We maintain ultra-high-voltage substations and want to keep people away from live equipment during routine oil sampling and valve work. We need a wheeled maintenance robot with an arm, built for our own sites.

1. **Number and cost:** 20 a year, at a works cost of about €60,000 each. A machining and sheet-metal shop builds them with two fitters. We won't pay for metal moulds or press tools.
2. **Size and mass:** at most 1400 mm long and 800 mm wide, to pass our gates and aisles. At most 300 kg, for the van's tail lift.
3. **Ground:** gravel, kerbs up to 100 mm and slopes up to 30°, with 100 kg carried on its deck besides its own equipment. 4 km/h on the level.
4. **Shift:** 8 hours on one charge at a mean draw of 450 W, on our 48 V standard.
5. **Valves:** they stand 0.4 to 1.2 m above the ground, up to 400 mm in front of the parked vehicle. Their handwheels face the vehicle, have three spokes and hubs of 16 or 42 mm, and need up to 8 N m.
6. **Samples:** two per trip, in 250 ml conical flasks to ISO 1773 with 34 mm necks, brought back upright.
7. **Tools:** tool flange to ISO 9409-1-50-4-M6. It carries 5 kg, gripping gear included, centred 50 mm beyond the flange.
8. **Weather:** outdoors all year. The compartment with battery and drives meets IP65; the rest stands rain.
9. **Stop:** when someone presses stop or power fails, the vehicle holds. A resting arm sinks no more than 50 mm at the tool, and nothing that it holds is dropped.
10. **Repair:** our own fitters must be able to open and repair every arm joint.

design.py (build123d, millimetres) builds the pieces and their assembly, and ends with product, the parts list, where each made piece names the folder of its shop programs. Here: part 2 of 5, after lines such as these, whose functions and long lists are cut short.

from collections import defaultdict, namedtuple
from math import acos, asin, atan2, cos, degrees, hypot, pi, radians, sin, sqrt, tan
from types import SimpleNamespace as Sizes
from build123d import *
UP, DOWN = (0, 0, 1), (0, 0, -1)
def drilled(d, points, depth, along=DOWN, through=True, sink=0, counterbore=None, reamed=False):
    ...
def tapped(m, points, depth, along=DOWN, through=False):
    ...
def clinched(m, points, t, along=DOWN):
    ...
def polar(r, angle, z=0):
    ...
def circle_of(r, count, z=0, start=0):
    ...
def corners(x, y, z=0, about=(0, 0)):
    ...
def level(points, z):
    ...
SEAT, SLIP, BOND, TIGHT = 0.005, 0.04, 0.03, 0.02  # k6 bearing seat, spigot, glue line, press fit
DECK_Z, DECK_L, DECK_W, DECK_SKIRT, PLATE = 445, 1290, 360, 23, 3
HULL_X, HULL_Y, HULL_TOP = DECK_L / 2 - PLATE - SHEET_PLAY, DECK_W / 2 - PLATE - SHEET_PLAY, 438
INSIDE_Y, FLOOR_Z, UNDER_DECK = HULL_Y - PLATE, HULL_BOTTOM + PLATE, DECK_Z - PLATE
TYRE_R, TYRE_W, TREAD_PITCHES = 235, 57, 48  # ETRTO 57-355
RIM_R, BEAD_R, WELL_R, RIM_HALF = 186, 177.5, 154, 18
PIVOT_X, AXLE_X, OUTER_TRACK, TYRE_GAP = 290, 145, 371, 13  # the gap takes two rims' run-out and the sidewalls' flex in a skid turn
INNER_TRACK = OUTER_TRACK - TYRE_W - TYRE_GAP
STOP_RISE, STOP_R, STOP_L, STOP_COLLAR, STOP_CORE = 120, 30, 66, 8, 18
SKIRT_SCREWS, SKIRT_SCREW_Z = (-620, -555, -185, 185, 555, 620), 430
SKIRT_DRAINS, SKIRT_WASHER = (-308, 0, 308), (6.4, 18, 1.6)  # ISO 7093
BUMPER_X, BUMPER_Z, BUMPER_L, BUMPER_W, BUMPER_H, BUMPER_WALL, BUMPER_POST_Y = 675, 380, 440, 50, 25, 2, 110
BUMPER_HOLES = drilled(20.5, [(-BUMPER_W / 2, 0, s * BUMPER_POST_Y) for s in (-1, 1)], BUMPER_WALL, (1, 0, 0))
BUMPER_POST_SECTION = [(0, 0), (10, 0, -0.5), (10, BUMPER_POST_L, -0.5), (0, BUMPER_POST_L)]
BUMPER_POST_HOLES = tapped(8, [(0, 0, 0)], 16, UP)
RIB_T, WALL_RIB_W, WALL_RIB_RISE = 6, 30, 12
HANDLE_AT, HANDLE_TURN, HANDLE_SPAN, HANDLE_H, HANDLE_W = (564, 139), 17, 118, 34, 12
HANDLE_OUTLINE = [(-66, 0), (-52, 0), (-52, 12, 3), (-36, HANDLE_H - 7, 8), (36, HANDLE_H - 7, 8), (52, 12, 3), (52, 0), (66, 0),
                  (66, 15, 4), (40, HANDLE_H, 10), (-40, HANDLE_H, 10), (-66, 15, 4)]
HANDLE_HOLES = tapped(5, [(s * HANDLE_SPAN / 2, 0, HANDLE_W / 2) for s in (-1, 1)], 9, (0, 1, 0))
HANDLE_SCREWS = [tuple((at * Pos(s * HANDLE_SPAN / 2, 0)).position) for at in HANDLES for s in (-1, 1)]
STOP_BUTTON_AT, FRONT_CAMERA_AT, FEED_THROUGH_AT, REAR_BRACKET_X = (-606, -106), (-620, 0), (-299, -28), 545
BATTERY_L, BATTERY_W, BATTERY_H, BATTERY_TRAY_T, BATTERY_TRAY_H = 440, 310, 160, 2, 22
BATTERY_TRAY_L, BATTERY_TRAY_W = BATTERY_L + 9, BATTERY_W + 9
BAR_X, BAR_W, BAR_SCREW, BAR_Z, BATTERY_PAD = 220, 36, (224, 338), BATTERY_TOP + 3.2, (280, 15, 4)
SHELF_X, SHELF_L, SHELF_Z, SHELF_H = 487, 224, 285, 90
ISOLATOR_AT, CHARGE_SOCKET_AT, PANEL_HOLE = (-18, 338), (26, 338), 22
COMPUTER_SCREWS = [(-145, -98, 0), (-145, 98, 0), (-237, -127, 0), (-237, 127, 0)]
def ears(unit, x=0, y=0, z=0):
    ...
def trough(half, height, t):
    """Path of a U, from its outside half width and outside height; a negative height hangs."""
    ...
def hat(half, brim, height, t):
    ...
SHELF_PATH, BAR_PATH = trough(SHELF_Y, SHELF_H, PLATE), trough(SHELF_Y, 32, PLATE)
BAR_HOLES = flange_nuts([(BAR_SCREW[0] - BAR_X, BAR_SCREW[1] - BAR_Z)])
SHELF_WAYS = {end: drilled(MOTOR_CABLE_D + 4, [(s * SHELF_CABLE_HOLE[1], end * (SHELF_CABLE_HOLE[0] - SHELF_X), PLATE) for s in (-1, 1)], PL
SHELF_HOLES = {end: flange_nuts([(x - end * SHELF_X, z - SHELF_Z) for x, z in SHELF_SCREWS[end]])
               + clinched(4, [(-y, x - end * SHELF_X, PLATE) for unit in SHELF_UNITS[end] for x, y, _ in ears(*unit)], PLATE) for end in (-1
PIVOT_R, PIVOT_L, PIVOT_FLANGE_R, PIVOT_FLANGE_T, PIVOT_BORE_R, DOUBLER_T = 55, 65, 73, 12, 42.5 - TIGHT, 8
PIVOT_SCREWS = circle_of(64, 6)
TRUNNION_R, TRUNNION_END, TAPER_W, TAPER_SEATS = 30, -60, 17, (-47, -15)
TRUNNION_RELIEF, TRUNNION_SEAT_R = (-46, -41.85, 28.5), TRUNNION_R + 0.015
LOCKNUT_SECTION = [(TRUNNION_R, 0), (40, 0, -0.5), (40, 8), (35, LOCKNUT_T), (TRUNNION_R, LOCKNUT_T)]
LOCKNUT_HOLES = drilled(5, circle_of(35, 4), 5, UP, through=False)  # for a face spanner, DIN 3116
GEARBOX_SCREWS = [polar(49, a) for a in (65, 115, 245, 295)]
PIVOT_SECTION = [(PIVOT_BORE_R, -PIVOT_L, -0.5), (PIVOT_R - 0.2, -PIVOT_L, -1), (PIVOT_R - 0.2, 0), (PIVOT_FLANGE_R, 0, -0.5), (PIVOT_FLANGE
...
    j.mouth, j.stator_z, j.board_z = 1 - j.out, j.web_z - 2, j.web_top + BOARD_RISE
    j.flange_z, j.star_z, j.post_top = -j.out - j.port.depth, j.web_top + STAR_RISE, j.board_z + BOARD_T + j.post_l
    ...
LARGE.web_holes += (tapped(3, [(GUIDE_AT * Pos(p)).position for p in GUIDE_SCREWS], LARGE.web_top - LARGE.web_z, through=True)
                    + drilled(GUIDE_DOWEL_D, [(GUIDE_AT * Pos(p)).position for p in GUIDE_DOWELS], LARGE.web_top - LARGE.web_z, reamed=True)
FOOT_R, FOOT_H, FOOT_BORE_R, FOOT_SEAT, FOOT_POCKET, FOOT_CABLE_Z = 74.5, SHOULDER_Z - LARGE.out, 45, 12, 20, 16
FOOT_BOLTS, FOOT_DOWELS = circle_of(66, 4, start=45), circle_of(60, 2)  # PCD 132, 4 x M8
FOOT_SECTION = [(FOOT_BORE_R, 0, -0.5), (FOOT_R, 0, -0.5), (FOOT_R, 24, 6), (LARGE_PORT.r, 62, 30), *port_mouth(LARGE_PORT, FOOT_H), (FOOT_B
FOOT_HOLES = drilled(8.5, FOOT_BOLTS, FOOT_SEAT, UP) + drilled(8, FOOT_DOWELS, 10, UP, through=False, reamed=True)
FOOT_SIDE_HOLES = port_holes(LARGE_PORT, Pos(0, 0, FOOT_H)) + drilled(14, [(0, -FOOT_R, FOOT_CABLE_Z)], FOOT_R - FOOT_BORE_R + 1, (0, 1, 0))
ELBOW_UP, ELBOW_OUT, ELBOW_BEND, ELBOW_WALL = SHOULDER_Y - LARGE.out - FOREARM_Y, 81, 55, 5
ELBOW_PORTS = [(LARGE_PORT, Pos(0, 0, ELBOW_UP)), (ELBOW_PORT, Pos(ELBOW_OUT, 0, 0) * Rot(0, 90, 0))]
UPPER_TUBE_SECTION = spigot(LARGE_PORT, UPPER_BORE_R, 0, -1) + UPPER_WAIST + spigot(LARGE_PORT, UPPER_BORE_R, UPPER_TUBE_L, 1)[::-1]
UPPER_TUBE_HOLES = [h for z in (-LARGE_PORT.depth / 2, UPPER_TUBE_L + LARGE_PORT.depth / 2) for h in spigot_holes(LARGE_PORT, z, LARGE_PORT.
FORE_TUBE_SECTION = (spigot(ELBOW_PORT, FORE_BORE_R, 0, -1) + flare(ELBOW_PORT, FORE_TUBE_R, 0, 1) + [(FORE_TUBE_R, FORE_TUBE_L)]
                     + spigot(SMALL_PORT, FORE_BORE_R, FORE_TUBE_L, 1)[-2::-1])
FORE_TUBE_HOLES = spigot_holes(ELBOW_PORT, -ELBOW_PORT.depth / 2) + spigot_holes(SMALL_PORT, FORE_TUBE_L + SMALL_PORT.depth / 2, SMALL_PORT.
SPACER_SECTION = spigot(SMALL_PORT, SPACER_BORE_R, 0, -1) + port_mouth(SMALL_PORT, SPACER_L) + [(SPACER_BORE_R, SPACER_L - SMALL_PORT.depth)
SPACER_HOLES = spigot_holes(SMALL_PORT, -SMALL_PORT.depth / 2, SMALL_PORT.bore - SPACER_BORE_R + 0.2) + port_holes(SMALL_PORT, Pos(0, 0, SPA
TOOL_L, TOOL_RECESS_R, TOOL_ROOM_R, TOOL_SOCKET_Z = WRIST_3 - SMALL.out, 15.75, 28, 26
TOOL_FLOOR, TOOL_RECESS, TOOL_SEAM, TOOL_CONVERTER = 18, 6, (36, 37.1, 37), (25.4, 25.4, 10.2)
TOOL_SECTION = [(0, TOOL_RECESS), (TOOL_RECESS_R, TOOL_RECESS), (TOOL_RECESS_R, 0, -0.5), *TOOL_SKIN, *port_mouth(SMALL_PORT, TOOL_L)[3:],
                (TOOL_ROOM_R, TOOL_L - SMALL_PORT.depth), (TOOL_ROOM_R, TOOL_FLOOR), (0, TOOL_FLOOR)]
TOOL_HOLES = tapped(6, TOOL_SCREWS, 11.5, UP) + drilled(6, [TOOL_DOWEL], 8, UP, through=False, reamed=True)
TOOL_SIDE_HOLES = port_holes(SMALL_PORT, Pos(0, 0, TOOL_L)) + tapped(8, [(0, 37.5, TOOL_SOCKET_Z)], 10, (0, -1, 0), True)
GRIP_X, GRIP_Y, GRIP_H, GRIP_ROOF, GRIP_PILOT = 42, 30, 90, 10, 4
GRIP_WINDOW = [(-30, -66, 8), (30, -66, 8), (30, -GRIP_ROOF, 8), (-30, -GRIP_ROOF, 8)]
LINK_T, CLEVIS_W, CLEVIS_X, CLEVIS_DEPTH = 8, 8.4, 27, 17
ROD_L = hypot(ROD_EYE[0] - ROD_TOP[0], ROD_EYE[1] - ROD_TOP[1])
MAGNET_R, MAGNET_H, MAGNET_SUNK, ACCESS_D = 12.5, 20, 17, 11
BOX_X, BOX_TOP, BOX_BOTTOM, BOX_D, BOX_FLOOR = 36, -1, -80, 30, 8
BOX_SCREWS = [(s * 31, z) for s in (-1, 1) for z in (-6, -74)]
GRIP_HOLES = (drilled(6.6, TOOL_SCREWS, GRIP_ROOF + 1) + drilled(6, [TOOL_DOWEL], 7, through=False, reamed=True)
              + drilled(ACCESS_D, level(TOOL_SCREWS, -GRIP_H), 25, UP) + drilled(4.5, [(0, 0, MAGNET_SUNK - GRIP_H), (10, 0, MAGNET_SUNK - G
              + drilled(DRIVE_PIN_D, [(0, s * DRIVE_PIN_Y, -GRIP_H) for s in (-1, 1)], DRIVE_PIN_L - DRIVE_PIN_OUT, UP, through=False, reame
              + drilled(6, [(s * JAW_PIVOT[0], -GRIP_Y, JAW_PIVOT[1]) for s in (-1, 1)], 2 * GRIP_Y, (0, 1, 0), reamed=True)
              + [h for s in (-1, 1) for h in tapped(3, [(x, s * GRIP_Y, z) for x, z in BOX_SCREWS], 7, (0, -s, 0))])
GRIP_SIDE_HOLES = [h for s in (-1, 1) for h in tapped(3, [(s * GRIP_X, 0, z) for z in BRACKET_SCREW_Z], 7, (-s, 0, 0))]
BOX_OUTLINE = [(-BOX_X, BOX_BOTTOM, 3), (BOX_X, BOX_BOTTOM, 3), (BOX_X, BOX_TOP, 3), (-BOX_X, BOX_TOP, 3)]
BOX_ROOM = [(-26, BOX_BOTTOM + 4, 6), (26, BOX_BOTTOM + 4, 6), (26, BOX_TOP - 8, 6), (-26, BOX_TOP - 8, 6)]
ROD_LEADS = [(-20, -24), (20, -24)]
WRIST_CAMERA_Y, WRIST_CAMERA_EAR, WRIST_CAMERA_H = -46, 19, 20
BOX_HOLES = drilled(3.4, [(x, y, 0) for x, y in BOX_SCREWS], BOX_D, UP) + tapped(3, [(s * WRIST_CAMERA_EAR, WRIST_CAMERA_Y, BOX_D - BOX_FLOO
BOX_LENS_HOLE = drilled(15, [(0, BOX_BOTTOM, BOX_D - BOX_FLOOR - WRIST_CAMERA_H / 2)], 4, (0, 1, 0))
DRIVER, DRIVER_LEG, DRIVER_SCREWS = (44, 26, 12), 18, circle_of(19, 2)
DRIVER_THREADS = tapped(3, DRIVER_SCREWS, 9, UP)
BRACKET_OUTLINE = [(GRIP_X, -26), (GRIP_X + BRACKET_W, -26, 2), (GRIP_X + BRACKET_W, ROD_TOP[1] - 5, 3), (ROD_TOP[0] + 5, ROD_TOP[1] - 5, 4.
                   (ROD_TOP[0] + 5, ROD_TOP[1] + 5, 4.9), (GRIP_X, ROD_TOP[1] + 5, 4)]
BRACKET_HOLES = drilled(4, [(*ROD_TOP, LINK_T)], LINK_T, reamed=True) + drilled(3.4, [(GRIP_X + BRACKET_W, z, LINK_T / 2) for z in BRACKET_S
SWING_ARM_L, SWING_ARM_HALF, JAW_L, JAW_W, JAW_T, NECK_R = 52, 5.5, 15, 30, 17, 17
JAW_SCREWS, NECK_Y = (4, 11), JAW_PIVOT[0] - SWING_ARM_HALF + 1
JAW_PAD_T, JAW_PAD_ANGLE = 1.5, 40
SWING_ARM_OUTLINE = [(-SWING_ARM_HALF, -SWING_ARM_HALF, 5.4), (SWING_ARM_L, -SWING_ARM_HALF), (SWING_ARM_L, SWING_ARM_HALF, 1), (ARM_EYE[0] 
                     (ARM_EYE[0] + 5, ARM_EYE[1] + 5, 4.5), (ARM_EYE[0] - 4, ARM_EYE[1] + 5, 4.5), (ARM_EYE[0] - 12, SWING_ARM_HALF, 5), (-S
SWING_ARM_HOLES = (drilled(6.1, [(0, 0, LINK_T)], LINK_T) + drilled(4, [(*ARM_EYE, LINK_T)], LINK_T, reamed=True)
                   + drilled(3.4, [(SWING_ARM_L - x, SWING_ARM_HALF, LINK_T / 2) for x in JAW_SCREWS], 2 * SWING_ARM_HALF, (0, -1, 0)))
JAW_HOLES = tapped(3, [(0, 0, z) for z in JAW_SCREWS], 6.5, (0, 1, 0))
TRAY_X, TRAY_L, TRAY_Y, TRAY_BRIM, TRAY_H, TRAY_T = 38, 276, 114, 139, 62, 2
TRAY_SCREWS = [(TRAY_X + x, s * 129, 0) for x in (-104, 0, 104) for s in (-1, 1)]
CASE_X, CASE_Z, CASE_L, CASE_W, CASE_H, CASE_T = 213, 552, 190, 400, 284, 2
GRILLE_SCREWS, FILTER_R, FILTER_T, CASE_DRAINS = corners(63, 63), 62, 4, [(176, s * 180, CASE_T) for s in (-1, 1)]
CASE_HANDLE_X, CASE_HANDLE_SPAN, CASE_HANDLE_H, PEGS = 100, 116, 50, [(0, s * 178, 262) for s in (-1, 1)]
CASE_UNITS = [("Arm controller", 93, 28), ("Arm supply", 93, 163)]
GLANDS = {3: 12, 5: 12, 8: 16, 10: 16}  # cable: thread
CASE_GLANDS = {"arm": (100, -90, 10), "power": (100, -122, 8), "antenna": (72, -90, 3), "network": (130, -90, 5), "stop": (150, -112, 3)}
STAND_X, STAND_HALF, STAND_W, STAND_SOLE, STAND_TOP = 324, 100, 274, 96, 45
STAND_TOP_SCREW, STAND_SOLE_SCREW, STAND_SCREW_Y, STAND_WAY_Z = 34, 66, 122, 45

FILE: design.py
CASE_SCREWS = corners(STAND_HALF - STAND_TOP_SCREW, STAND_SCREW_Y, CASE_T, (STAND_X - CASE_X, 0))
CASE_HOLES = (drilled(6.6, CASE_SCREWS, CASE_T) + drilled(6.6, [(CASE_HANDLE_X, s * CASE_HANDLE_SPAN / 2, CASE_H) for s in (-1, 1)], CASE_T)
              + drilled(6, CASE_DRAINS, CASE_T) + drilled(4.5, PEGS, CASE_T, (1, 0, 0))
              + [h for x, y, d in CASE_GLANDS.values() for h in drilled(GLANDS[d] + 0.3, [(x, y, CASE_T)], CASE_T)])
CASE_NUTS = clinched(4, [p for unit in CASE_UNITS for p in ears(*unit, CASE_T)], CASE_T)

# ================================================================ radio mast and rear bracket
MAST_AT, MAST, MAST_WALL, MAST_TOP, MAST_PLATE = (448, 112), 40, 2, 836, 6
MAST_CAP_T = 16
MAST_L = MAST_TOP - DECK_Z - MAST_PLATE - MAST_CAP_T
MAST_FOOT, MAST_SCREWS = (46, 100), corners(13, 38)
RADIO_Z, RADIO_W, RADIO_H, RADIO_SCREWS, RADIO_BOSS_X = 748, 320, 280, (-30, 30), 134
MAST_HOLES = [h for s, d in ((1, 6.6), (-1, 12)) for h in drilled(d, [(s * MAST / 2, 0, RADIO_Z + z - DECK_Z - MAST_PLATE) for z in RADIO_SCREWS], MAST_WALL, (-s, 0, 0))]
MAST_CAP_HOLES = tapped(16, [(0, 0, MAST_CAP_T)], MAST_CAP_T, through=True)
MAST_PAD, MAST_PAD_HOLES = (106, 106), tapped(6, level(MAST_SCREWS, DOUBLER_T), DOUBLER_T, through=True)
ANTENNA_L = 338
REAR_BRACKET_H, REAR_BRACKET_L, REAR_BRACKET_SCREW = 32, 50, 51
REAR_BRACKET_PATH = hat(36, 62, REAR_BRACKET_H, TRAY_T)
REAR_BRACKET_HOLES = drilled(5.5, [(s * REAR_BRACKET_SCREW, 0, TRAY_T) for s in (-1, 1)] + [(0, 0, REAR_BRACKET_H)], TRAY_T)

# ================================================================ deck holes; z = 0 on top of the deck
ARM_BASE = Pos(ARM_X, 0, 0) * Rot(0, 0, ARM_YAW)
ARM_BOLTS, ARM_DOWELS = ([tuple((ARM_BASE * Pos(p)).position) for p in points] for points in (FOOT_BOLTS, FOOT_DOWELS))
# The arm's doubler is seal-welded all round under the deck, between two ribs that take its moment to the skirt screws fore and aft
PAD_L, PAD_W, PAD_T, PAD_SCREWS = 170, 304, 12, corners(59, 76, about=(ARM_X, 0))
DECK_RIB_X, DECK_RIB_L, DECK_RIB_H = -385, 440, 50
PAD_HANDLE_SCREWS = [p for p in HANDLE_SCREWS if abs(p[0] - ARM_X) < PAD_L / 2]
PAD_HOLES = [h._replace(at=h.at - Vector(ARM_X, 0, -PAD_T))
             for h in tapped(8, ARM_BOLTS, PAD_T, through=True) + tapped(6, PAD_SCREWS, PAD_T, through=True) + drilled(8, ARM_DOWELS, PAD_T, reamed=True)
             + drilled(5.5, PAD_HANDLE_SCREWS, PAD_T)]
DECK_GLANDS = {"camera": (503, 0, 3), "radio": (503, 36, 5), "power": (292, 152, 8), "front camera": (326, 152, 3), "stop": (356, 152, 3)}
STAND_SCREWS = corners(STAND_HALF - STAND_SOLE_SCREW, STAND_SCREW_Y, about=(STAND_X, 0))
DECK_HOLES = (drilled(9, ARM_BOLTS + ARM_DOWELS, PLATE) + drilled(6.6, PAD_SCREWS + COMPUTER_SCREWS, PLATE) + drilled(5.5, HANDLE_SCREWS + [FRONT_CAMERA_AT], PLATE)
              + drilled(16.3, [STOP_BUTTON_AT], PLATE) + drilled(PANEL_HOLE + 0.3, [FEED_THROUGH_AT], PLATE)
              + drilled(6.6, [(MAST_AT[0] + x, MAST_AT[1] + y) for x, y, _ in MAST_SCREWS], PLATE)
              + [h for x, y, d in DECK_GLANDS.values() for h in drilled(GLANDS[d] + 0.3, [(x, y)], PLATE)])
DECK_NUTS = clinched(5, TRAY_SCREWS + [(REAR_BRACKET_X, s * REAR_BRACKET_SCREW) for s in (-1, 1)], PLATE) + clinched(6, STAND_SCREWS, PLATE)
SKIRT_HOLES = [h for s in (-1, 1) for d, xs, z in ((6.6, SKIRT_SCREWS, SKIRT_SCREW_Z), (4, SKIRT_DRAINS, SKIRT_SCREW_Z + 2))
               for h in drilled(d, [(x, s * DECK_W / 2, z - DECK_Z) for x in xs], PLATE, (0, -s, 0))]

# ================================================================ bought parts
MOTOR_X, MOTOR_L, MOTOR_SQUARE, MOTOR_SCREWS = 95, 158, 80, circle_of(45, 4, start=45)
GEARBOX_RATIO = 40
MOTOR_SEAT = Pos(MOTOR_X, 0, -60) * Rot(0, 90, 0)
GEARBOX_THREADS = tapped(6, [(MOTOR_SEAT * Pos(p)).position for p in MOTOR_SCREWS], 14, (-1, 0, 0), True)
MAGNET_THREAD = tapped(4, [(0, 0, MAGNET_H)], 10)
CASE_HANDLE_THREADS = tapped(6, [(0, s * CASE_HANDLE_SPAN / 2, 0) for s in (-1, 1)], 12, UP)
RADIO_THREADS = tapped(6, [(0, y, 0) for y in RADIO_SCREWS], 12, UP)
CAMERA_THREAD = tapped(5, [(0, 0, 0)], 10, UP)
COMPUTER_THREADS = tapped(6, COMPUTER_SCREWS, 12)
SPACER_STUD, SPACER_THREAD = 5, 8
# bore, outside of the inner ring, outside, width
BEARINGS = {"6005": (25, 32, 47, 12), "NJ1005": (25, 32, 47, 12), "NJ1007": (35, 42, 62, AXLE_BEARING_W),
            "6805": (25, 28.8, 37, 7), "6802": (15, 17.9, 24, 5), "32912": (60, 71, 85, TAPER_W)}
RIB_W, RIB_H = 2.5, 1.5  # of an NJ bearing's inner ring
SCREW_STANDARDS = {"Cap": "ISO4762 M", "Button": "ISO7380 M", "Countersunk": "ISO10642 M", "Hexagon": "ISO4017 M", "Tapping": "TAPPING "}
# head diameter, head height, key
SCREW_HEADS = {"Cap": {3: (5.5, 3, 2.5), 4: (7, 4, 3), 5: (8.5, 5, 4), 6: (10, 6, 5), 8: (13, 8, 6), 10: (16, 10, 8), 12: (18, 12, 10)},
               "Button": {3: (5.7, 1.65, 2), 4: (7.6, 2.2, 2.5), 5: (9.5, 2.75, 3), 6: (10.5, 3.3, 4)},
               "Countersunk": {3: (6.72, 1.86, 2), 4: (8.96, 2.48, 2.5)}, "Hexagon": {12: (20.8, 7.5, 18)}, "Tapping": {2.9: (5.6, 2.2, 2)}}


# ================================================================ features
STANDING = (Align.CENTER, Align.CENTER, Align.MIN)


def outline(points):
    """The face inside a list of corners."""
    ends = []
    for k, p in enumerate(points):
        here, size = Vector(p[:2]), p[2] if len(p) > 2 else 0
        back, on = ((Vector(q[:2]) - here).normalized() for q in (points[k - 1], points[(k + 1) % len(points)]))
        half = radians(back.get_angle(on)) / 2
        leg = size / tan(half) if size > 0 else -size
        crown = here + (back + on).normalized() * (size / sin(half) - size) if size > 0 else None
        ends.append((here + back * leg, crown, here + on * leg))
    edges = []
    for (start, crown, end), following in zip(ends, ends[1:] + ends[:1]):
        if start != end:
            edges.append(Edge.make_line(start, end) if crown is None else Edge.make_three_point_arc(start, crown, end))
        edges.append(Edge.make_line(end, following[0]))
    face = Face(Wire(edges))
    return face if face.normal_at().Z > 0 else -face


def turn(section, mode=Mode.ADD):
    revolve(Plane.XZ * outline(section), Axis.Z, mode=mode)


def rod(r, z0, z1, at=(0, 0), mode=Mode.ADD):
    with Locations((at[0], at[1], z0)):
        Cylinder(r, z1 - z0, align=STANDING, mode=mode)


def block(length, width, z0, z1, at=(0, 0), corner=0, mode=Mode.ADD):
    face = outline([(at[0] + i * length / 2, at[1] + k * width / 2, corner) for i, k in ((-1, -1), (1, -1), (1, 1), (-1, 1))])
    extrude(Pos(0, 0, z0) * face, z1 - z0, dir=UP, mode=mode)


def hexagon(across, z0, z1, mode=Mode.ADD):
    extrude(Pos(0, 0, z0) * outline([p[:2] for p in circle_of(across / sqrt(3), 6)]), z1 - z0, dir=UP, mode=mode)


def sector(r0, r1, half_angle, z0, z1):
    """Part of a ring, to both sides of +x."""
    revolve(Rot(0, 0, -half_angle) * (Plane.XZ * outline([(r0, z0), (r1, z0), (r1, z1), (r0, z1)])), Axis.Z, 2 * half_angle)


def cross_rod(r, start, end, mode=Mode.ADD):
    way = Vector(end) - Vector(start)
    add(Solid.make_cylinder(r, way.length, Plane(start, z_dir=way)), mode=mode)


def cut_holes(holes):
    tools = []
    for h in holes:
        r = h.d / 2
        if h.thread:
            mouth = [(h.thread / 2, 0), (h.thread / 2, h.thread_depth)] + ([] if h.through else [(r, h.thread_depth), (r, h.depth)])
        elif h.counterbore:
            mouth = [(h.counterbore[0] / 2, 0), (h.counterbore[0] / 2, h.counterbore[1]), (r, h.counterbore[1]), (r, h.depth)]
        else:
            mouth = [(h.sink / 2, 0), (r, h.sink / 2 - r), (r, h.depth)] if h.sink else [(r, 0), (r, h.depth)]
        section = outline([(0, 0), *mouth, (0, h.depth + (0 if h.through else 0.3 * h.d))])
        tools.append(Plane(h.at, z_dir=h.along) * Solid.revolve(Plane.XZ * section, 360, Axis.Z))
    add(tools, mode=Mode.SUBTRACT)


def pocket_mouths(pockets, top):
    """Each round pocket with the height of its mouth: a pocket inside another starts on that one's floor."""
    return [(x, y, d, floor, min([top] + [p[3] for p in pockets if p[:2] == (x, y) and p[2] > d])) for x, y, d, floor in pockets]


def cut_pockets(pockets, top, lead=0.5):
    for x, y, d, floor, mouth in pocket_mouths(pockets, top):
        edge = [(d / 2, mouth - lead), (d / 2 + lead, mouth)] if lead and mouth == top else [(d / 2, mouth)]
        add(Pos(x, y) * Solid.revolve(Plane.XZ * outline([(0, floor), (d / 2, floor), *edge, (0, mouth)]), 360, Axis.Z), mode=Mode.SUBTRACT)


def fold(path, t, width, plane=Plane.XZ):
    """Sheet of thickness t along a path, bent to an inside radius of t."""
    points = [Vector(p) for p in path]
    ways = [(b - a).normalized() for a, b in zip(points, points[1:])]
    sides = {1: [], -1: []}
    for p, before, after in zip(points, ways[:1] + ways, ways + ways[-1:]):
        mitre = Vector(-before.Y - after.Y, before.X + after.X) / (1 + before.dot(after))
        bend = before.cross(after).Z
        for side, found in sides.items():
            q = p + mitre * (side * t / 2)
            found.append((q.X, q.Y, 0 if abs(bend) < 1e-6 else t if bend * side > 0 else 2 * t))
    extrude(plane * outline(sides[-1] + sides[1][::-1]), width / 2, both=True)


def fold_pan(length, width, height, t):
    """A sheet with four flanges and open corners."""
    fold(trough(length / 2, height, t), t, width - 4 * t)
    fold(trough(width / 2, height, t), t, length - 4 * t, Plane.YZ)


def gear_outline(teeth):
    """Involute teeth, 20 degrees, with a tooth on +x."""
    pitch_r, angle = MODULE * teeth / 2, radians(20)
    base_r, root_r = pitch_r * cos(angle), pitch_r - 1.25 * MODULE

    def half(r):
        roll = acos(min(base_r / r, 1))
        return degrees((pi * MODULE / 2 - BACKLASH) / (2 * pitch_r) + tan(angle) - angle - tan(roll) + roll)

    foot = max(base_r, root_r)
    flank = [foot + (tip_r(teeth) - foot) * f for f in (0, 0.15, 0.35, 0.7, 1)]
    edges = []
    for k in range(teeth):
        mid, step = 360 * k / teeth, 360 / teeth
        for side in (-1, 1):
            spots = [polar(r, mid + side * half(r)) for r in flank]
            edges += [Edge.make_three_point_arc(*spots[:3]), Edge.make_three_point_arc(*spots[2:]), Edge.make_line(polar(root_r, mid + side * half(foot)), spots[0])]
        edges.append(Edge.make_line(*(polar(flank[-1], mid + side * half(flank[-1])) for side in (-1, 1))))
        edges.append(Edge.make_line(polar(root_r, mid + half(foot)), polar(root_r, mid + step - half(foot))))
    return Face(Wire(edges))


def cut_teeth(teeth, z0, z1):
    gaps = Face(Wire.make_circle(tip_r(teeth) + 2), [gear_outline(teeth).outer_wire()])
    extrude(Pos(0, 0, z0) * gaps, z1 - z0, dir=UP, mode=Mode.SUBTRACT)


def slot(length, width):
    with BuildSketch() as shape:
        SlotOverall(length, width)
    return shape.sketch.face()


def key_place(r, z):
    """Floor of a key seat on the +x side of a shaft."""
    return Pos(r - KEY_SUNK, 0, z) * Rot(0, 90, 0)


def cut_key_seat(r, z, length, angle=0):
    extrude(Rot(0, 0, angle) * key_place(r, z) * slot(length, KEY_SEAT_W), KEY_SUNK + 0.1, dir=polar(1, angle), mode=Mode.SUBTRACT)


def cut_keyway(top, z0, z1, side=1):
    block(top, KEY_W, z0, z1, (side * top / 2, 0), mode=Mode.SUBTRACT)


def cut_groove(z0, z1, r):
    turn([(r, z0), (r + 3, z0), (r + 3, z1), (r, z1)], Mode.SUBTRACT)


def turned_piece(section, holes=()):
    with BuildPart() as piece:
        turn(section)
        if holes:
            cut_holes(holes)
    return piece.part


def plate_piece(face, t, holes=()):
    with BuildPart() as piece:
        extrude(face, t, dir=UP)
        if holes:
            cut_holes(holes)
    return piece.part


def folded_piece(path, t, width, holes):
    with BuildPart() as piece:
        fold(path, t, width)
        cut_holes(holes)
    return piece.part


def panel(length, width, corner, holes=(), window=None):
    """A rectangular blank with round holes (diameter, places) and a window (length, width)."""
    with BuildSketch() as blank:
        RectangleRounded(length, width, corner)
        if window:
            RectangleRounded(*window, corner, mode=Mode.SUBTRACT)
        for d, spots in holes:
            with Locations(*[tuple(p[:2]) for p in spots]):
                Circle(d / 2, mode=Mode.SUBTRACT)
    return blank.sketch.face()


# ================================================================ hull and deck
def hull_side_blank():
    with BuildSketch() as blank:
        add(outline(SIDE_OUTLINE))
        with Locations((-PIVOT_X, TYRE_R), (PIVOT_X, TYRE_R)):
            Circle(PIVOT_R, mode=Mode.SUBTRACT)
            with Locations(*PIVOT_SCREWS):
                Circle(4.5, mode=Mode.SUBTRACT)
            with Locations((0, STOP_RISE)):
                Circle(6.5, mode=Mode.SUBTRACT)
        with Locations(*SIDE_SCREWS):
            Circle(3.3, mode=Mode.SUBTRACT)
    return blank.sketch.face()


def make_hull_side():
    return plate_piece(hull_side_blank(), PLATE, SIDE_NUTS)


def make_belly():
    return folded_piece(BELLY_PATH, PLATE, 2 * INSIDE_Y, BELLY_HOLES)


def pivot_doubler_blank():
    with BuildSketch() as blank:
        Circle(PIVOT_FLANGE_R + 1)
        with Locations((0, STOP_RISE / 2)):
            SlotCenterToCenter(STOP_RISE, 64, rotation=90)
        Circle(PIVOT_R, mode=Mode.SUBTRACT)
        with Locations((0, STOP_RISE)):
            Circle(6.5, mode=Mode.SUBTRACT)
    return blank.sketch.face()


def make_pivot_doubler():
    return plate_piece(pivot_doubler_blank(), DOUBLER_T, DOUBLER_THREADS)


def make_wall_rib():
    return plate_piece(panel(WALL_RIB_W, 2 * INSIDE_Y, 2), RIB_T)


def make_deck_rib():
    return plate_piece(panel(DECK_RIB_L, DECK_RIB_H, 3), RIB_T)


def make_battery_tray():
    with BuildPart() as tray:
        fold_pan(BATTERY_TRAY_L, BATTERY_TRAY_W, BATTERY_TRAY_H, BATTERY_TRAY_T)
    return tray.part


def make_strut():
    with BuildPart() as strut:
        fold_pan(STRUT_L, STRUT_W, STRUT_H, PLATE)
        cut_holes(STRUT_HOLES)
    return strut.part


def make_battery_pad():  # at its free height
    return plate_piece(panel(*BATTERY_PAD[:2], 1), BATTERY_PAD[2])


def make_battery_bar():
    return folded_piece(BAR_PATH, PLATE, BAR_W, BAR_HOLES)


def make_front_shelf():
    return folded_piece(SHELF_PATH, PLATE, SHELF_L, SHELF_WAYS[-1] + SHELF_HOLES[-1])


def make_rear_shelf():
    return folded_piece(SHELF_PATH, PLATE, SHELF_L, SHELF_WAYS[1] + SHELF_HOLES[1])


def make_deck():
    with BuildPart() as deck:
        fold_pan(DECK_L, DECK_W, -DECK_SKIRT, PLATE)
        cut_holes(DECK_HOLES + DECK_NUTS + SKIRT_HOLES)
    return deck.part


def make_deck_seal():  # at its free height, squeezed by a quarter
    length, width, top = DECK_L - 2 * PLATE, DECK_W - 2 * PLATE, UNDER_DECK - HULL_TOP
    with BuildPart() as seal:
        block(length, width, -1.4, top)
        fillet(seal.edges().group_by(Axis.Z)[-1], PLATE)
        block(length - 20, width - 20, -1.4, top, mode=Mode.SUBTRACT)
    return seal.part


def arm_doubler_blank():
    return panel(PAD_L, PAD_W, 10)


def make_arm_doubler():
    return plate_piece(arm_doubler_blank(), PAD_T, PAD_HOLES)


def make_deck_handle():
    return plate_piece(outline(HANDLE_OUTLINE), HANDLE_W, HANDLE_HOLES)


def make_bumper():
    with BuildPart() as bar:
        block(BUMPER_W, BUMPER_H, -BUMPER_L / 2, BUMPER_L / 2, corner=BUMPER_WALL)
        block(BUMPER_W - 2 * BUMPER_WALL, BUMPER_H - 2 * BUMPER_WALL, -BUMPER_L / 2, BUMPER_L / 2, mode=Mode.SUBTRACT)
        cut_holes(BUMPER_HOLES)
    return bar.part


def make_bumper_post():
    return turned_piece(BUMPER_POST_SECTION, BUMPER_POST_HOLES)


def make_bumper_plug():
    with BuildPart() as plug:
        block(BUMPER_W, BUMPER_H, 0, 7, corner=5)
        fillet(plug.edges().group_by(Axis.Z)[-1], 4)
        block(BUMPER_W - 2 * (BUMPER_WALL - TIGHT), BUMPER_H - 2 * (BUMPER_WALL - TIGHT), -14, 0, corner=2)
    return plug.part


def make_stop_post():
    return turned_piece(STOP_POST_SECTION, STOP_POST_HOLES)


def make_stop_sleeve():
    return turned_piece([(STOP_CORE, STOP_COLLAR, -1), (STOP_R, STOP_COLLAR), (STOP_R, STOP_L, 3), (0, STOP_L), (0, STOP_L - 6), (STOP_CORE, STOP_L - 6)])

# ================================================================ bogies
def make_pivot_housing():
    return turned_piece(PIVOT_SECTION, PIVOT_HOLES)


def make_trunnion():
    with BuildPart() as trunnion:
        turn(TRUNNION_SECTION)
        cut_groove(*TRUNNION_RELIEF)
        cut_holes(TRUNNION_HOLES)
    return trunnion.part


def carrier_outline(r=CARRIER_R):
    return slot(2 * (AXLE_X + r), 2 * r)


def make_carrier():
    with BuildPart() as carrier:
        extrude(carrier_outline(), CARRIER_T)
        extrude(Pos(0, 0, CARRIER_FLOOR) * carrier_outline(GEAR_ROOM_R), CARRIER_T, mode=Mode.SUBTRACT)
        cut_pockets(CARRIER_POCKETS, CARRIER_FLOOR)
        turn([(0, 0), (CARRIER_PILOT_R + 0.5, 0), (CARRIER_PILOT_R, 0.5), (0, 0.5)], Mode.SUBTRACT)
        cut_holes(CARRIER_HOLES + CARRIER_DOWEL_HOLES)
    return carrier.part


def make_carrier_cover():
    with BuildPart() as cover:
        extrude(carrier_outline(), -COVER_T)
        cut_pockets(COVER_POCKETS, 0)
        cut_holes(COVER_HOLES + COVER_DOWEL_HOLES)
    return cover.part


def make_sun_shaft():
    with BuildPart() as shaft:
        turn(SUN_SECTION)
        cut_teeth(SUN_TEETH, GEAR_Z, GEAR_Z + GEAR_W)
        cut_key_seat(SUN_END_R, SUN_KEY_Z, HUB_KEY_L)
    return shaft.part


def make_idler():
    with BuildPart() as gear:
        turn(IDLER_SECTION)
        cut_teeth(IDLER_TEETH, 0, IDLER_W)
    return gear.part


def make_axle_gear():
    with BuildPart() as gear:
        turn(AXLE_GEAR_SECTION)
        cut_teeth(AXLE_TEETH, 0, GEAR_W)
        cut_keyway(GEAR_SEAT_R + KEYWAY_DEPTH, 0, GEAR_W)
    return gear.part


def axle(track):
    with BuildPart() as shaft:
        turn(axle_section(track))
        for seat in axle_keys(track):
            cut_key_seat(*seat)
        cut_holes(axle_holes(track))
    return shaft.part


def make_short_axle():
    return axle(INNER_TRACK)


def make_long_axle():
    return axle(OUTER_TRACK)


def make_hub():
    with BuildPart() as hub:
        turn(HUB_SECTION)
        for side in (-1, 1):
            cut_keyway(SHAFT_R + KEYWAY_DEPTH, -HUB_BOSS, HUB_PILOT, side)
        cut_holes(HUB_HOLES)
    return hub.part


def make_hub_washer():
    return turned_piece(HUB_WASHER_SECTION)


def wheel_dish():
    """All that lies behind the face of the pressed wheel disc: a bolt dish, a crown ring, six spokes and six scoops."""
    with BuildPart() as dish:
        turn([(0, -40), (WELL_R + 21, -40), (WELL_R + 21, 9), (140, 14, 60), (80, 23, 10), (66, 4, 6), (0, 4)])
        scoop = Solid.make_loft([Pos(131, 0, -3) * Wire.make_ellipse(20, 37), Pos(136, 0, 26) * Wire.make_ellipse(46, 52)], True)
        add([Rot(0, 0, 30 + 60 * k) * scoop for k in range(6)], mode=Mode.SUBTRACT)
    return dish.part


def make_rim():
    dish = wheel_dish()
    with BuildPart() as rim:
        add(dish)
        rod(WELL_R + 1.5, -30, 30, mode=Mode.INTERSECT)
        add(Pos(0, 0, -4) * dish, mode=Mode.SUBTRACT)
        channel = Pos(0, 0, 32) * Rot(0, 8.3, 0) * Solid.extrude(outline([(98, -9, 4), (170, -14), (170, 14), (98, 9, 4)]), (0, 0, 8))
        add([Rot(0, 0, 60 * k) * channel for k in range(6)], mode=Mode.SUBTRACT)
        inside = [(WELL_R, 13), (WELL_R + 8, 15), (BEAD_R - 3, 15), (BEAD_R - 3, RIM_HALF + 3, -2), (RIM_R - 6, RIM_HALF + 3), (RIM_R - 4, RIM_HALF + 7)]
        outside = [(RIM_R, RIM_HALF + 7, -1), (RIM_R, RIM_HALF, -2), (BEAD_R, RIM_HALF), (BEAD_R, 12), (WELL_R + 3, 11)]
        half = inside + outside
        turn(half + [(p[0], -p[1], *p[2:]) for p in reversed(half)])
        for k in range(6):
            extrude(Rot(0, 0, 30 + 60 * k) * Pos(131, 0, -15) * Face(Wire.make_ellipse(16, 32)), 30, mode=Mode.SUBTRACT)
        with Locations(*level(WHEEL_BOLTS, 3)):
            Cone(16, 12, WHEEL_BOSS - 3, align=STANDING)
        cut_holes(drilled(13, level(WHEEL_BOLTS, WHEEL_BOSS), WHEEL_BOSS) + drilled(2 * HUB_PILOT_R, [(0, 0, 0)], 5, UP, sink=2 * HUB_PILOT_R + 2))
    return rim.part


def make_tyre():
    side = TYRE_W / 2
    with BuildPart() as tyre:
        half = [(TYRE_R - 7, side - 1, 7), (205, side), (RIM_R + 0.5, side - 5), (RIM_R + 0.5, RIM_HALF), (BEAD_R, RIM_HALF), (BEAD_R, RIM_HALF - 5),
                (TYRE_R - 19, side - 11, -8)]
        turn([(TYRE_R + 2.4, 0, 50), *half, *[(p[0], -p[1], *p[2:]) for p in reversed(half)]])
        # Tread: slanted shoulder slots and two rows of scallops
        notch = outline([(-4, 17), (-1, 16), (3.5, 24), (3.5, 34), (0, 34), (0, 25)])
        scallop = outline([(-14, 13), (0, 0, 14), (14, 13), (12, 14.5), (0, 3.5, 11.5), (-12, 14.5)])
        grooves = []
        for flip, shift in ((0, 0), (180, 0.5)):
            for face, floor, offset in ((notch, TYRE_R - 15, 0.5), (scallop, TYRE_R - 6, 0)):
                groove = Rot(flip, 0, 0) * Solid.extrude(Plane.YZ.offset(floor) * face, (20, 0, 0))
                grooves += [Rot(0, 0, 360 * (k + shift + offset) / TREAD_PITCHES) * groove for k in range(TREAD_PITCHES)]
        add(grooves, mode=Mode.SUBTRACT, clean=False)
    return tyre.part


def make_wheel_gearbox():  # z = 0 on the output flange, the motor's flange toward +x
    square = panel(MOTOR_SQUARE, MOTOR_SQUARE, 5)
    with BuildPart() as case:
        turn([(0, -104), (42, -104, -4), (42, -10), (PIVOT_R, -10), (PIVOT_R, 0), (PIVOT_BORE_R - SLIP, 0), (PIVOT_BORE_R - SLIP, 3, -0.5), (0, 3)])
        add(MOTOR_SEAT * Pos(0, 0, -MOTOR_X) * Solid.make_cylinder(39, MOTOR_X))
        extrude(MOTOR_SEAT * square, -14)
        turn([(0, -72.03), (30.1, -72.03), (30.1, -57.97), (20.03, -57.97), (20.03, 3), (0, 3)], Mode.SUBTRACT)
        add(MOTOR_SEAT * Solid.revolve(Plane.XZ * outline([(0, -80), (9.53, -80), (9.53, -40.03), (17, -40.03), (17, -4), (35.02, -4), (35.02, 0), (0, 0)]), 360, Axis.Z), mode=Mode.SUBTRACT)
        cut_holes(drilled(6.6, GEARBOX_SCREWS, 10) + GEARBOX_THREADS)
    return case.part


def make_gearbox_input():
    return turned_piece([(0, -64.6), (9.5, -64.6), (9.5, -40), (16, -40), (16, -5), (9.5, -5, -0.5), (9.5, -36), (0, -36)])


def make_wheel_motor():  # 80 mm servo flange: pilot 70, PCD 90; stator, then brake and encoder
    rotor_room = make_wheel_motor_rotor(0.03)
    with BuildPart() as motor:
        rod(35, -3, 0)
        for z0, z1, across, corner in ((0, 10, MOTOR_SQUARE, 5), (10, 120, 78, -23), (120, 150, 72, -21)):
            block(across, across, z0, z1, corner=corner)
        rod(10, 150, MOTOR_L)
        add(rotor_room, mode=Mode.SUBTRACT)
        cut_holes(drilled(6.6, MOTOR_SCREWS, 10, UP))
    return motor.part


def make_wheel_motor_rotor(play=0):
    return turned_piece([(0, -35), (9.5 + play, -35, -0.5), (9.5 + play, 20 - play), (21 + play, 20 - play), (21 + play, 80 + play), (8 + play, 80 + play),
                         (8 + play, 140 + play), (0, 140 + play)])


def make_gearbox_output():
    with BuildPart() as sleeve:
        turn([(SUN_END_R + 0.02, -72), (30, -72), (30, -58), (20, -58), (20, 2), (SUN_END_R + 0.02, 2, -1)])
        cut_keyway(SUN_END_R + KEYWAY_DEPTH, -72, 2)
    return sleeve.part


def make_locknut():  # M60x2, set in thread-locking compound
    return turned_piece(LOCKNUT_SECTION, LOCKNUT_HOLES)


# ================================================================ arm
def housing_skin(j, past=0):
    """Barrel and side port, blended, before the rim is cut; past lengthens the ends."""
    with BuildPart() as skin:
        add(Solid.make_cylinder(j.r, j.top - j.mouth + 2 * past, Plane((0, 0, j.mouth - past), x_dir=(-1, 0, 0))))
        add(Solid.make_cylinder(j.port.r, j.reach + past, Plane((0, 0, 0), x_dir=DOWN, z_dir=(1, 0, 0))))
        fillet([e for e in skin.edges() if e.geom_type not in (GeomType.LINE, GeomType.CIRCLE)], j.blend)
    return skin.part


def housing_room(j, stock=0, past=1):
    """The stepped bores, the room under the cap and the cable way to the side port; stock is left on what is machined."""
    with BuildPart() as room:
        cross_rod(j.port.core, (0, 0, 0), (j.reach + past, 0, 0))
        turn([(0, j.mouth), (j.r, j.mouth), (j.r, j.sleeve_z), (j.sleeve_r, j.sleeve_z + 5, 3), (j.sleeve_r, j.web_top + stock), (0, j.web_top + stock)], Mode.SUBTRACT)
        steps, z = [], j.mouth - past
        for r, floor in j.bores:
            top = floor + stock if floor == j.web_top else floor - stock
            steps, z = steps + [(r - stock, z), (r - stock, top, 2 * stock * (r == j.gear_r))], top
        turn([(0, j.mouth - past), *steps, (j.room_r, z, 2 * stock), (j.room_r, j.top + past), (0, j.top + past)])
    return room.part


def cut_port(port, frame):
    """Bore with its lead-in, the rebate for the band, and the screw holes."""
    for section in ([(0, -port.depth), (port.bore, -port.depth), (port.bore, -0.5), (port.bore + 0.5, 0), (0, 0)],
                    [(port.r - BAND_T, -port.depth), (port.r + 1, -port.depth), (port.r + 1, 0), (port.r - BAND_T, 0)]):
        add(frame * Solid.revolve(Plane.XZ * outline(section), 360, Axis.Z), mode=Mode.SUBTRACT)
    cut_holes(port_holes(port, frame))


def housing(j):
    with BuildPart() as shell:
        add(housing_skin(j))
        split(bisect_by=j.rim_plane, keep=Keep.BOTTOM)
        add(housing_room(j), mode=Mode.SUBTRACT)
        turn([(0, j.mouth), (j.gear_r + 0.5, j.mouth), (j.gear_r, j.mouth + 0.5), (0, j.mouth + 0.5)], Mode.SUBTRACT)
        cut_port(j.port, j.port_frame)
        cut_holes(j.gear_holes + j.web_holes)
    return shell.part


def cap_dome(j, wall):
    """From the slanted rim to the flat, round-edged crown."""
    r = j.r - wall
    with BuildPart() as dome:
        rim = j.rim_plane.offset(-0.5) * Wire.make_ellipse(r / cos(radians(j.slant)), r)
        add(Solid.make_loft([rim, Pos(0.03 * j.r, 0, j.top - wall) * Wire.make_circle(r - 0.07 * j.r)], True))
        fillet(dome.faces().sort_by(Axis.Z)[-1].edges(), 0.15 * j.r - wall)
    return dome.part


def cap(j):
    with BuildPart() as lid:
        add(cap_dome(j, 0))
        extrude(j.rim_plane.offset(CAP_GAP - 1) * Face(Wire.make_ellipse(j.r / cos(radians(j.slant)) + 1.2, j.r + 0.8)), 3.5)
        add(cap_dome(j, CAP_WALL), mode=Mode.SUBTRACT)
        split(bisect_by=j.rim_plane.offset(CAP_GAP), keep=Keep.TOP)
        for spot in j.posts:
            rod(5, j.post_top, j.top - 1.5, spot)
        cut_holes(drilled(3.4, level(j.posts, j.top), j.top - j.post_top, counterbore=(7, j.top - j.post_top - CAP_GRIP)))
    return lid.part


def rim_oval(j, r):
    """A barrel of radius r where the slanted rim cuts it, in four arcs."""
    spots = [(x / cos(radians(j.slant)), y) for x, y, _ in circle_of(r, 8)]
    return Wire([Edge.make_three_point_arc(spots[k - 1], spots[k], spots[k + 1]) for k in range(0, 8, 2)])


def cap_gasket(j):  # at its free thickness
    return plate_piece(Face(rim_oval(j, j.r), [rim_oval(j, j.r - CAP_GASKET_W)]), CAP_GASKET_T)


def star_outline(j):
    """Each flank lies parallel to the pin that it meets, and so cannot cam it out; below it the spoke widens into the ring."""
    points, neck_r = [], j.star_r - STAR_DEPTH
    neck = STAR_TIP_ANGLE + degrees(asin(j.pin_r / j.star_r) - asin(j.pin_r / neck_r))
    side = [(j.star_seat + 1, j.spoke_angle, 0), (neck_r, neck, j.spoke_blend), (j.star_r, STAR_TIP_ANGLE, 0.6)]
    for k in range(STAR_TEETH):
        mid = 360 * (k + 0.5) / STAR_TEETH
        points += [(*polar(r, mid + s * a)[:2], blend) for s in (-1, 1) for r, a, blend in side[::-s]]
    with BuildSketch() as star:
        add(outline(points))
        Circle(j.friction_r)
        fillet([v for v in star.vertices() if abs(hypot(v.X, v.Y) - j.friction_r) < 0.01], j.spoke_blend / 2)
    return star.sketch.face()


def star_bore(j):
    return drilled(2 * j.star_seat, [(0, 0, STAR_T)], STAR_T, reamed=True)


def board_outline(j):
    with BuildSketch() as blank:
        Circle(j.board_r)
        with Locations((j.board_flat + 10, 0)):
            Rectangle(20, 2 * j.board_r, mode=Mode.SUBTRACT)
        Circle(j.tube_r + 1 + BOND, mode=Mode.SUBTRACT)
    return blank.sketch.face()


def board(j):
    pins = [(x + (k - (SOCKETS[piece].poles - 1) / 2) * SOCKETS[piece].pitch, y, BOARD_T)
            for piece, (x, y) in board_sockets(j).values() if piece.startswith("Large") for k in range(SOCKETS[piece].poles)]
    return plate_piece(board_outline(j), BOARD_T, drilled(3.2, level(j.posts, BOARD_T), BOARD_T) + drilled(POWER_PIN_HOLE, pins, BOARD_T))


def make_large_housing():
    return housing(LARGE)


def make_small_housing():
    return housing(SMALL)


def make_large_cap():
    return cap(LARGE)


def make_small_cap():
    return cap(SMALL)


def make_large_cap_gasket():
    return cap_gasket(LARGE)


def make_small_cap_gasket():
    return cap_gasket(SMALL)


def make_large_clutch_collar():
    return turned_piece(LARGE.collar_section)


def make_small_clutch_collar():
    return turned_piece(SMALL.collar_section)


def friction_washer(j):
    return make_ring(2 * j.star_seat + 0.2, 2 * j.friction_r, FRICTION_WASHER_T)


def make_large_friction_washer():
    return friction_washer(LARGE)


def make_small_friction_washer():
    return friction_washer(SMALL)


def make_large_output_flange():
    return turned_piece(LARGE.flange_section, LARGE.flange_holes + LARGE.flange_threads)


def make_small_output_flange():
    return turned_piece(SMALL.flange_section, SMALL.flange_holes + SMALL.flange_threads)


def rotor_shaft_of(j):
    with BuildPart() as shaft:
        turn(j.shaft_section)
        cut_groove(*j.clip_groove)
    return shaft.part


def make_large_rotor_shaft():
    return rotor_shaft_of(LARGE)


def make_small_rotor_shaft():
    return rotor_shaft_of(SMALL)


def make_large_brake_star():
    return plate_piece(star_outline(LARGE), STAR_T, star_bore(LARGE))


def make_small_brake_star():
    return plate_piece(star_outline(SMALL), STAR_T, star_bore(SMALL))


def cable_tube(j):
    return make_ring(2 * (j.tube_r - TUBE_WALL), 2 * j.tube_r, j.tube_top - j.tube_z)


def make_large_cable_tube():
    return cable_tube(LARGE)


def make_small_cable_tube():
    return cable_tube(SMALL)


def make_tube_bush(j):  # z = 0 under its flange
    bore = j.tube_r + SLIP
    return turned_piece([(bore, 1 - BUSH_L, -0.3), (j.tube_r + 1, 1 - BUSH_L, -0.3), (j.tube_r + 1, 0), (j.tube_r + 2, 0), (j.tube_r + 2, 1), (bore, 1)])


def make_large_drive_board():
    return board(LARGE)


def make_small_drive_board():
    return board(SMALL)


def make_flexspline(j):  # the hat with the outer ring of its crossed-roller bearing
    face, cup = j.gear_z - j.gear_ring, j.wave_r + 0.05
    return turned_piece([(cup, 1 - j.out), (cup + 0.9, 1 - j.out), (cup + 0.9, j.gear_z - 2), (j.out_r + 0.03, j.gear_z - 2), (j.out_r + 0.03, face), (j.gear_r - SLIP, face),
                         (j.gear_r - SLIP, j.gear_z, -0.5), (cup, j.gear_z)], drilled(j.port.screw + 0.5, level(j.gear_circle, j.gear_z), j.gear_ring))


def spline_threads(j):
    return tapped(j.port.screw, level(j.out_screws, -j.out), 10, UP)


def make_circular_spline(j):  # with the inner ring of the crossed-roller bearing
    return turned_piece([(j.wave_r + 1, -j.out), (j.out_r - SLIP, -j.out, -0.5), (j.out_r - SLIP, j.gear_z - 2.05), (j.wave_r + 1, j.gear_z - 2.05)], spline_threads(j))


def make_stator(j):  # lamination stack between its end windings
    r, bore = j.stator_r - BOND, j.rotor_r + 0.5
    return turned_piece([(bore + 1, 0, 1), (r - 2.5, 0, 1), (r - 2.5, 3), (r, 3), (r, j.stator_l, -0.5), (bore + 1, j.stator_l), (bore + 1, j.stator_l - 3), (bore, j.stator_l - 3), (bore, 3), (bore + 1, 3)])


def make_rotor(j):
    return make_ring(2 * (j.rotor_seat + BOND), 2 * j.rotor_r, j.rotor_l, 0.3)


def make_wave_generator(j):
    return make_ring(2 * j.wave_seat, 2 * j.wave_r, j.wave_w, 0.3)


def make_joint_seal(j):  # at its free size
    return make_ring(2 * j.port.bore - 1.2, 2 * j.gear_r + 0.4, 2.6, 0.3)


def make_motor_encoder_ring(j):
    return make_ring(2 * (j.ring_seat + BOND), 2 * j.ring_r, 4, 0.2)


def make_output_encoder_ring(j):
    return make_ring(2 * (j.out_r - SLIP + BOND), 2 * (j.out_r + OUTPUT_RING_W), OUTPUT_RING_T, 0.3)


def make_encoder_reader(j):
    face, inner, outer = j.gear_z - j.gear_ring, j.out_r + OUTPUT_RING_W + READER_GAP, j.gear_r - 0.2
    with BuildPart() as reader:
        sector(inner, outer, 360 / len(j.gear_circle) + 7, face - READER_EAR_T, face)
        sector(inner, outer, degrees(READER_W / 2 / j.reader_way[0]), j.track_z, face)
        cut_holes(drilled(j.port.screw + 0.2, level(j.reader_screws, face), READER_EAR_T))
    return reader.part


def wave_ring(bore_r, width, t, gap, turns, waves=SPRING_WAVES):
    """A spring coiled of several nested turns, drawn a little higher than the gap that it presses in."""
    count = 12 * waves
    rise = (t + 0.03) / count
    swing = (gap + SPRING_PRESS - t - rise * (turns * count - 6)) / 2
    edges = [Edge.make_spline([polar(r, 360 * k / count, swing * (1 - cos(pi * k / 6)) + rise * k) for k in range(turns * count)]) for r in (bore_r, bore_r + width)]
    with BuildPart() as spring:
        add(Solid.extrude(Face.make_surface_from_curves(*edges), (0, 0, t)))
    return spring.part


def make_wave_spring(j):
    return wave_ring(j.star_seat + 0.2, j.spring_w, j.spring_t, CLUTCH_GAP, j.spring_turns)


def make_preload_washer(j):
    return wave_ring(j.float_r - 0.2 - PRELOAD_W, PRELOAD_W, j.preload.t, PRELOAD_GAP, j.preload.turns, j.preload.waves)


def make_circlip(j):
    with BuildPart() as clip:
        rod(j.star_seat + j.spring_w, 0, j.clip_t)
        rod(j.clip_r, 0, j.clip_t, mode=Mode.SUBTRACT)
        block(12, 2, 0, j.clip_t, (j.clip_r, 0), mode=Mode.SUBTRACT)
    return clip.part


def make_cable_tie(port):  # round a band and the tool cable, without its head
    with BuildPart() as tie:
        for grow, mode in ((1.2, Mode.ADD), (0, Mode.SUBTRACT)):
            r, eye, away = port.r + 0.5 + grow, 5 + grow, port.r + TIE_RISE
            angle = degrees(acos((r - eye) / away))
            sides = [[Vector(polar(r, s * angle)), Vector(polar(eye, s * angle)) + Vector(away, 0)] for s in (-1, 1)]
            arcs = [Edge.make_three_point_arc(sides[0][k], (x, 0), sides[1][k]) for k, x in enumerate((-r, away + eye))]
            extrude(Face(Wire(arcs + [Edge.make_line(*side) for side in sides])), 2.4, both=True, mode=mode)
    return tie.part


def make_band(port):  # its bore at the free size, to be stretched on
    bore = round(0.978 * (port.r - BAND_T), 1)
    return turned_piece([(bore, 0), (port.r + 0.5, 0, 0.6), (port.r + 0.5, port.depth, 0.6), (bore, port.depth)])


def make_brake_solenoid(j):
    with BuildPart() as coil:
        block(SOLENOID_L, SOLENOID_W, 0, SOLENOID_H)
        block(7, 2 * SOLENOID_EAR + 7, 0, 2, corner=3)
        cross_rod(j.pin_r + j.pin_play, (-SOLENOID_L / 2, 0, SOLENOID_H / 2), (5, 0, SOLENOID_H / 2), Mode.SUBTRACT)
        cut_holes(drilled(3.4, [(0, s * SOLENOID_EAR, 2) for s in (-1, 1)], 2))
    return coil.part


def make_brake_pin(j):
    with BuildPart() as pin:
        cross_rod(j.pin_r, (j.star_r + STAR_GAP - j.solenoid_r, 0, SOLENOID_H / 2), (5, 0, SOLENOID_H / 2))
        chamfer(pin.edges().sort_by(Axis.X)[0], 0.3)
    return pin.part


def make_brake_guide():
    return plate_piece(panel(GUIDE_L, GUIDE_W, 2), GUIDE_H, GUIDE_HOLES + GUIDE_BORE)


def elbow_bend(wall=0):
    """A quarter bend that narrows from the elbow joint to the forearm."""
    rings = []
    for k in range(7):
        share = (1 - cos(pi * k / 6)) / 2
        r = LARGE_PORT.r + (ELBOW_PORT.r - LARGE_PORT.r) * share - wall - 1.5 * sin(pi * k / 6)
        rings.append(Pos(ELBOW_BEND, 0, ELBOW_BEND) * Rot(0, -15 * k, 0) * Pos(-ELBOW_BEND, 0, 0) * Wire.make_circle(r - 0.5))
    return Solid.make_loft(rings)


def elbow_skin(past=0):
    with BuildPart() as skin:
        add(elbow_bend())
        rod(LARGE_PORT.r, ELBOW_BEND, ELBOW_UP + past)
        cross_rod(ELBOW_PORT.r, (ELBOW_BEND, 0, 0), (ELBOW_OUT + past, 0, 0))
    return skin.part


def elbow_room(past=1):
    with BuildPart() as room:
        add(elbow_bend(ELBOW_WALL + 2))
        rod(LARGE_PORT.core, ELBOW_BEND, ELBOW_UP + past)
        cross_rod(ELBOW_PORT.core, (ELBOW_BEND, 0, 0), (ELBOW_OUT + past, 0, 0))
    return room.part


def make_elbow():
    with BuildPart() as elbow:
        add(elbow_skin())
        add(elbow_room(), mode=Mode.SUBTRACT)
        for port, frame in ELBOW_PORTS:
            cut_port(port, frame)
    return elbow.part


def make_arm_foot():
    with BuildPart() as foot:
        turn(FOOT_SECTION)
        for spot in FOOT_BOLTS:
            rod(FOOT_POCKET / 2, FOOT_SEAT, FOOT_H, spot, Mode.SUBTRACT)
        cut_holes(FOOT_HOLES + FOOT_SIDE_HOLES)
    return foot.part


def make_upper_tube():
    return turned_piece(UPPER_TUBE_SECTION, UPPER_TUBE_HOLES)


def make_forearm_tube():
    return turned_piece(FORE_TUBE_SECTION, FORE_TUBE_HOLES)


def make_wrist_spacer():
    return turned_piece(SPACER_SECTION, SPACER_HOLES)


def make_tool_flange():
    with BuildPart() as flange:
        turn(TOOL_SECTION)
        cut_groove(*TOOL_SEAM)
        cut_holes(TOOL_HOLES + TOOL_SIDE_HOLES)
    return flange.part


def make_tool_converter():
    return plate_piece(panel(*TOOL_CONVERTER[:2], 1), TOOL_CONVERTER[2])


def make_tool_socket():  # M8, eight pins, under its cap
    return turned_piece([(0, -9), (4, -9), (4, 0), (5.5, 0), (5.5, 6, -0.5), (0, 6)])


# ================================================================ gripper
def clevis(side):
    return Pos(side * (CLEVIS_X + 15), 0) * slot(30 + CLEVIS_W, CLEVIS_W)

def make_gripper_base():
    with BuildPart() as base:
        block(2 * GRIP_X, 2 * GRIP_Y, -GRIP_H, 0)
        turn([(0, 0), (TOOL_RECESS_R - SLIP, 0), (TOOL_RECESS_R - SLIP, GRIP_PILOT, -0.5), (0, GRIP_PILOT)])
        extrude(Plane.XZ * outline(GRIP_WINDOW), GRIP_Y, both=True, mode=Mode.SUBTRACT)
        rod(MAGNET_R + 0.2, -GRIP_H, MAGNET_SUNK - GRIP_H, mode=Mode.SUBTRACT)
        for side in (-1, 1):
            extrude(Pos(0, 0, -GRIP_H) * clevis(side), CLEVIS_DEPTH, mode=Mode.SUBTRACT)
        cut_holes(GRIP_HOLES + GRIP_SIDE_HOLES)
    return base.part


def make_camera_box():
    with BuildPart() as box:
        extrude(outline(BOX_OUTLINE), BOX_D)
        chamfer(box.edges().group_by(Axis.Z)[-1], 1)
        extrude(outline(BOX_ROOM), BOX_D - BOX_FLOOR, mode=Mode.SUBTRACT)
        cut_holes(BOX_HOLES + BOX_LENS_HOLE)
    return box.part


def gripper_cover_blank():
    with BuildSketch() as blank:
        add(outline(BOX_OUTLINE))
        with Locations(*BOX_SCREWS):
            Circle(1.7, mode=Mode.SUBTRACT)
        with Locations((0, WRIST_CAMERA_Y)):
            Circle(GLANDS[8] / 2 + 0.15, mode=Mode.SUBTRACT)
            with Locations(*DRIVER_SCREWS):
                Circle(1.7, mode=Mode.SUBTRACT)
        with Locations(*ROD_LEADS):
            Circle(4, mode=Mode.SUBTRACT)
    return blank.sketch.face()


def make_gripper_cover():
    return plate_piece(gripper_cover_blank(), CASE_T)


def make_rod_bracket():
    return plate_piece(outline(BRACKET_OUTLINE), LINK_T, BRACKET_HOLES)


def make_swing_arm():
    return plate_piece(outline(SWING_ARM_OUTLINE), LINK_T, SWING_ARM_HOLES)


def jaw_outline():
    with BuildSketch() as shape:
        with Locations((0, JAW_T / 2)):
            RectangleRounded(JAW_W, JAW_T, 1.5)
        with Locations((0, NECK_Y)):
            Circle(NECK_R + JAW_PAD_T, mode=Mode.SUBTRACT)
    return shape.sketch.face()


def make_jaw():
    return plate_piece(jaw_outline(), JAW_L, JAW_HOLES)


def make_jaw_pad():
    with BuildPart() as pad:
        sector(NECK_R, NECK_R + JAW_PAD_T, JAW_PAD_ANGLE, 0, JAW_L)
    return pad.part


def make_gripper_driver():
    with BuildPart() as driver:
        block(*DRIVER[:2], DRIVER_LEG, DRIVER_LEG + DRIVER[2], corner=2)
        for spot in DRIVER_SCREWS:
            rod(2.75, 0, DRIVER_LEG, spot)
        cut_holes(DRIVER_THREADS)
    return driver.part


def make_blanking_plug():  # at its free size
    r = ACCESS_D / 2 + 0.3
    return turned_piece([(0, -6), (r, -6, -0.5), (r, 0), (r + 1, 0), (r + 1, 1.5, 1), (0, 1.5)])


def make_lens_window():
    return plate_piece(Face(Wire.make_circle(9)), 0.7)


def cut_fork(z, z0, z1):
    block(30, CLEVIS_W, z0, z1, mode=Mode.SUBTRACT)
    cross_rod(2.03, (0, -10, z), (0, 10, z), Mode.SUBTRACT)


def make_push_rod_case():  # hangs from its upper pin, with the motor on its +x side
    with BuildPart() as case:
        extrude(Plane.XZ * outline([(-6, 5, 4), (-6, -40), (13, -40, 2), (13, -9, 3), (5, 5, 3)]), 8, both=True)
        block(12, 13, -88, -40, corner=1.5)
        cut_fork(0, -7.5, 6)
        rod(3.55, -88, -45, mode=Mode.SUBTRACT)
    return case.part


def make_push_rod():
    with BuildPart() as ram:
        rod(3.5, 9 - ROD_L, -45)
        extrude(Plane.XZ * outline([(-4, -4 - ROD_L, 3.9), (4, -4 - ROD_L, 3.9), (4, 12 - ROD_L, 1), (-4, 12 - ROD_L, 1)]), 8, both=True)
        cut_fork(-ROD_L, -5 - ROD_L, 9 - ROD_L)
    return ram.part


def make_electromagnet():
    return turned_piece([(0, 0), (MAGNET_R, 0, -0.5), (MAGNET_R, MAGNET_H, -0.5), (0, MAGNET_H)], MAGNET_THREAD)
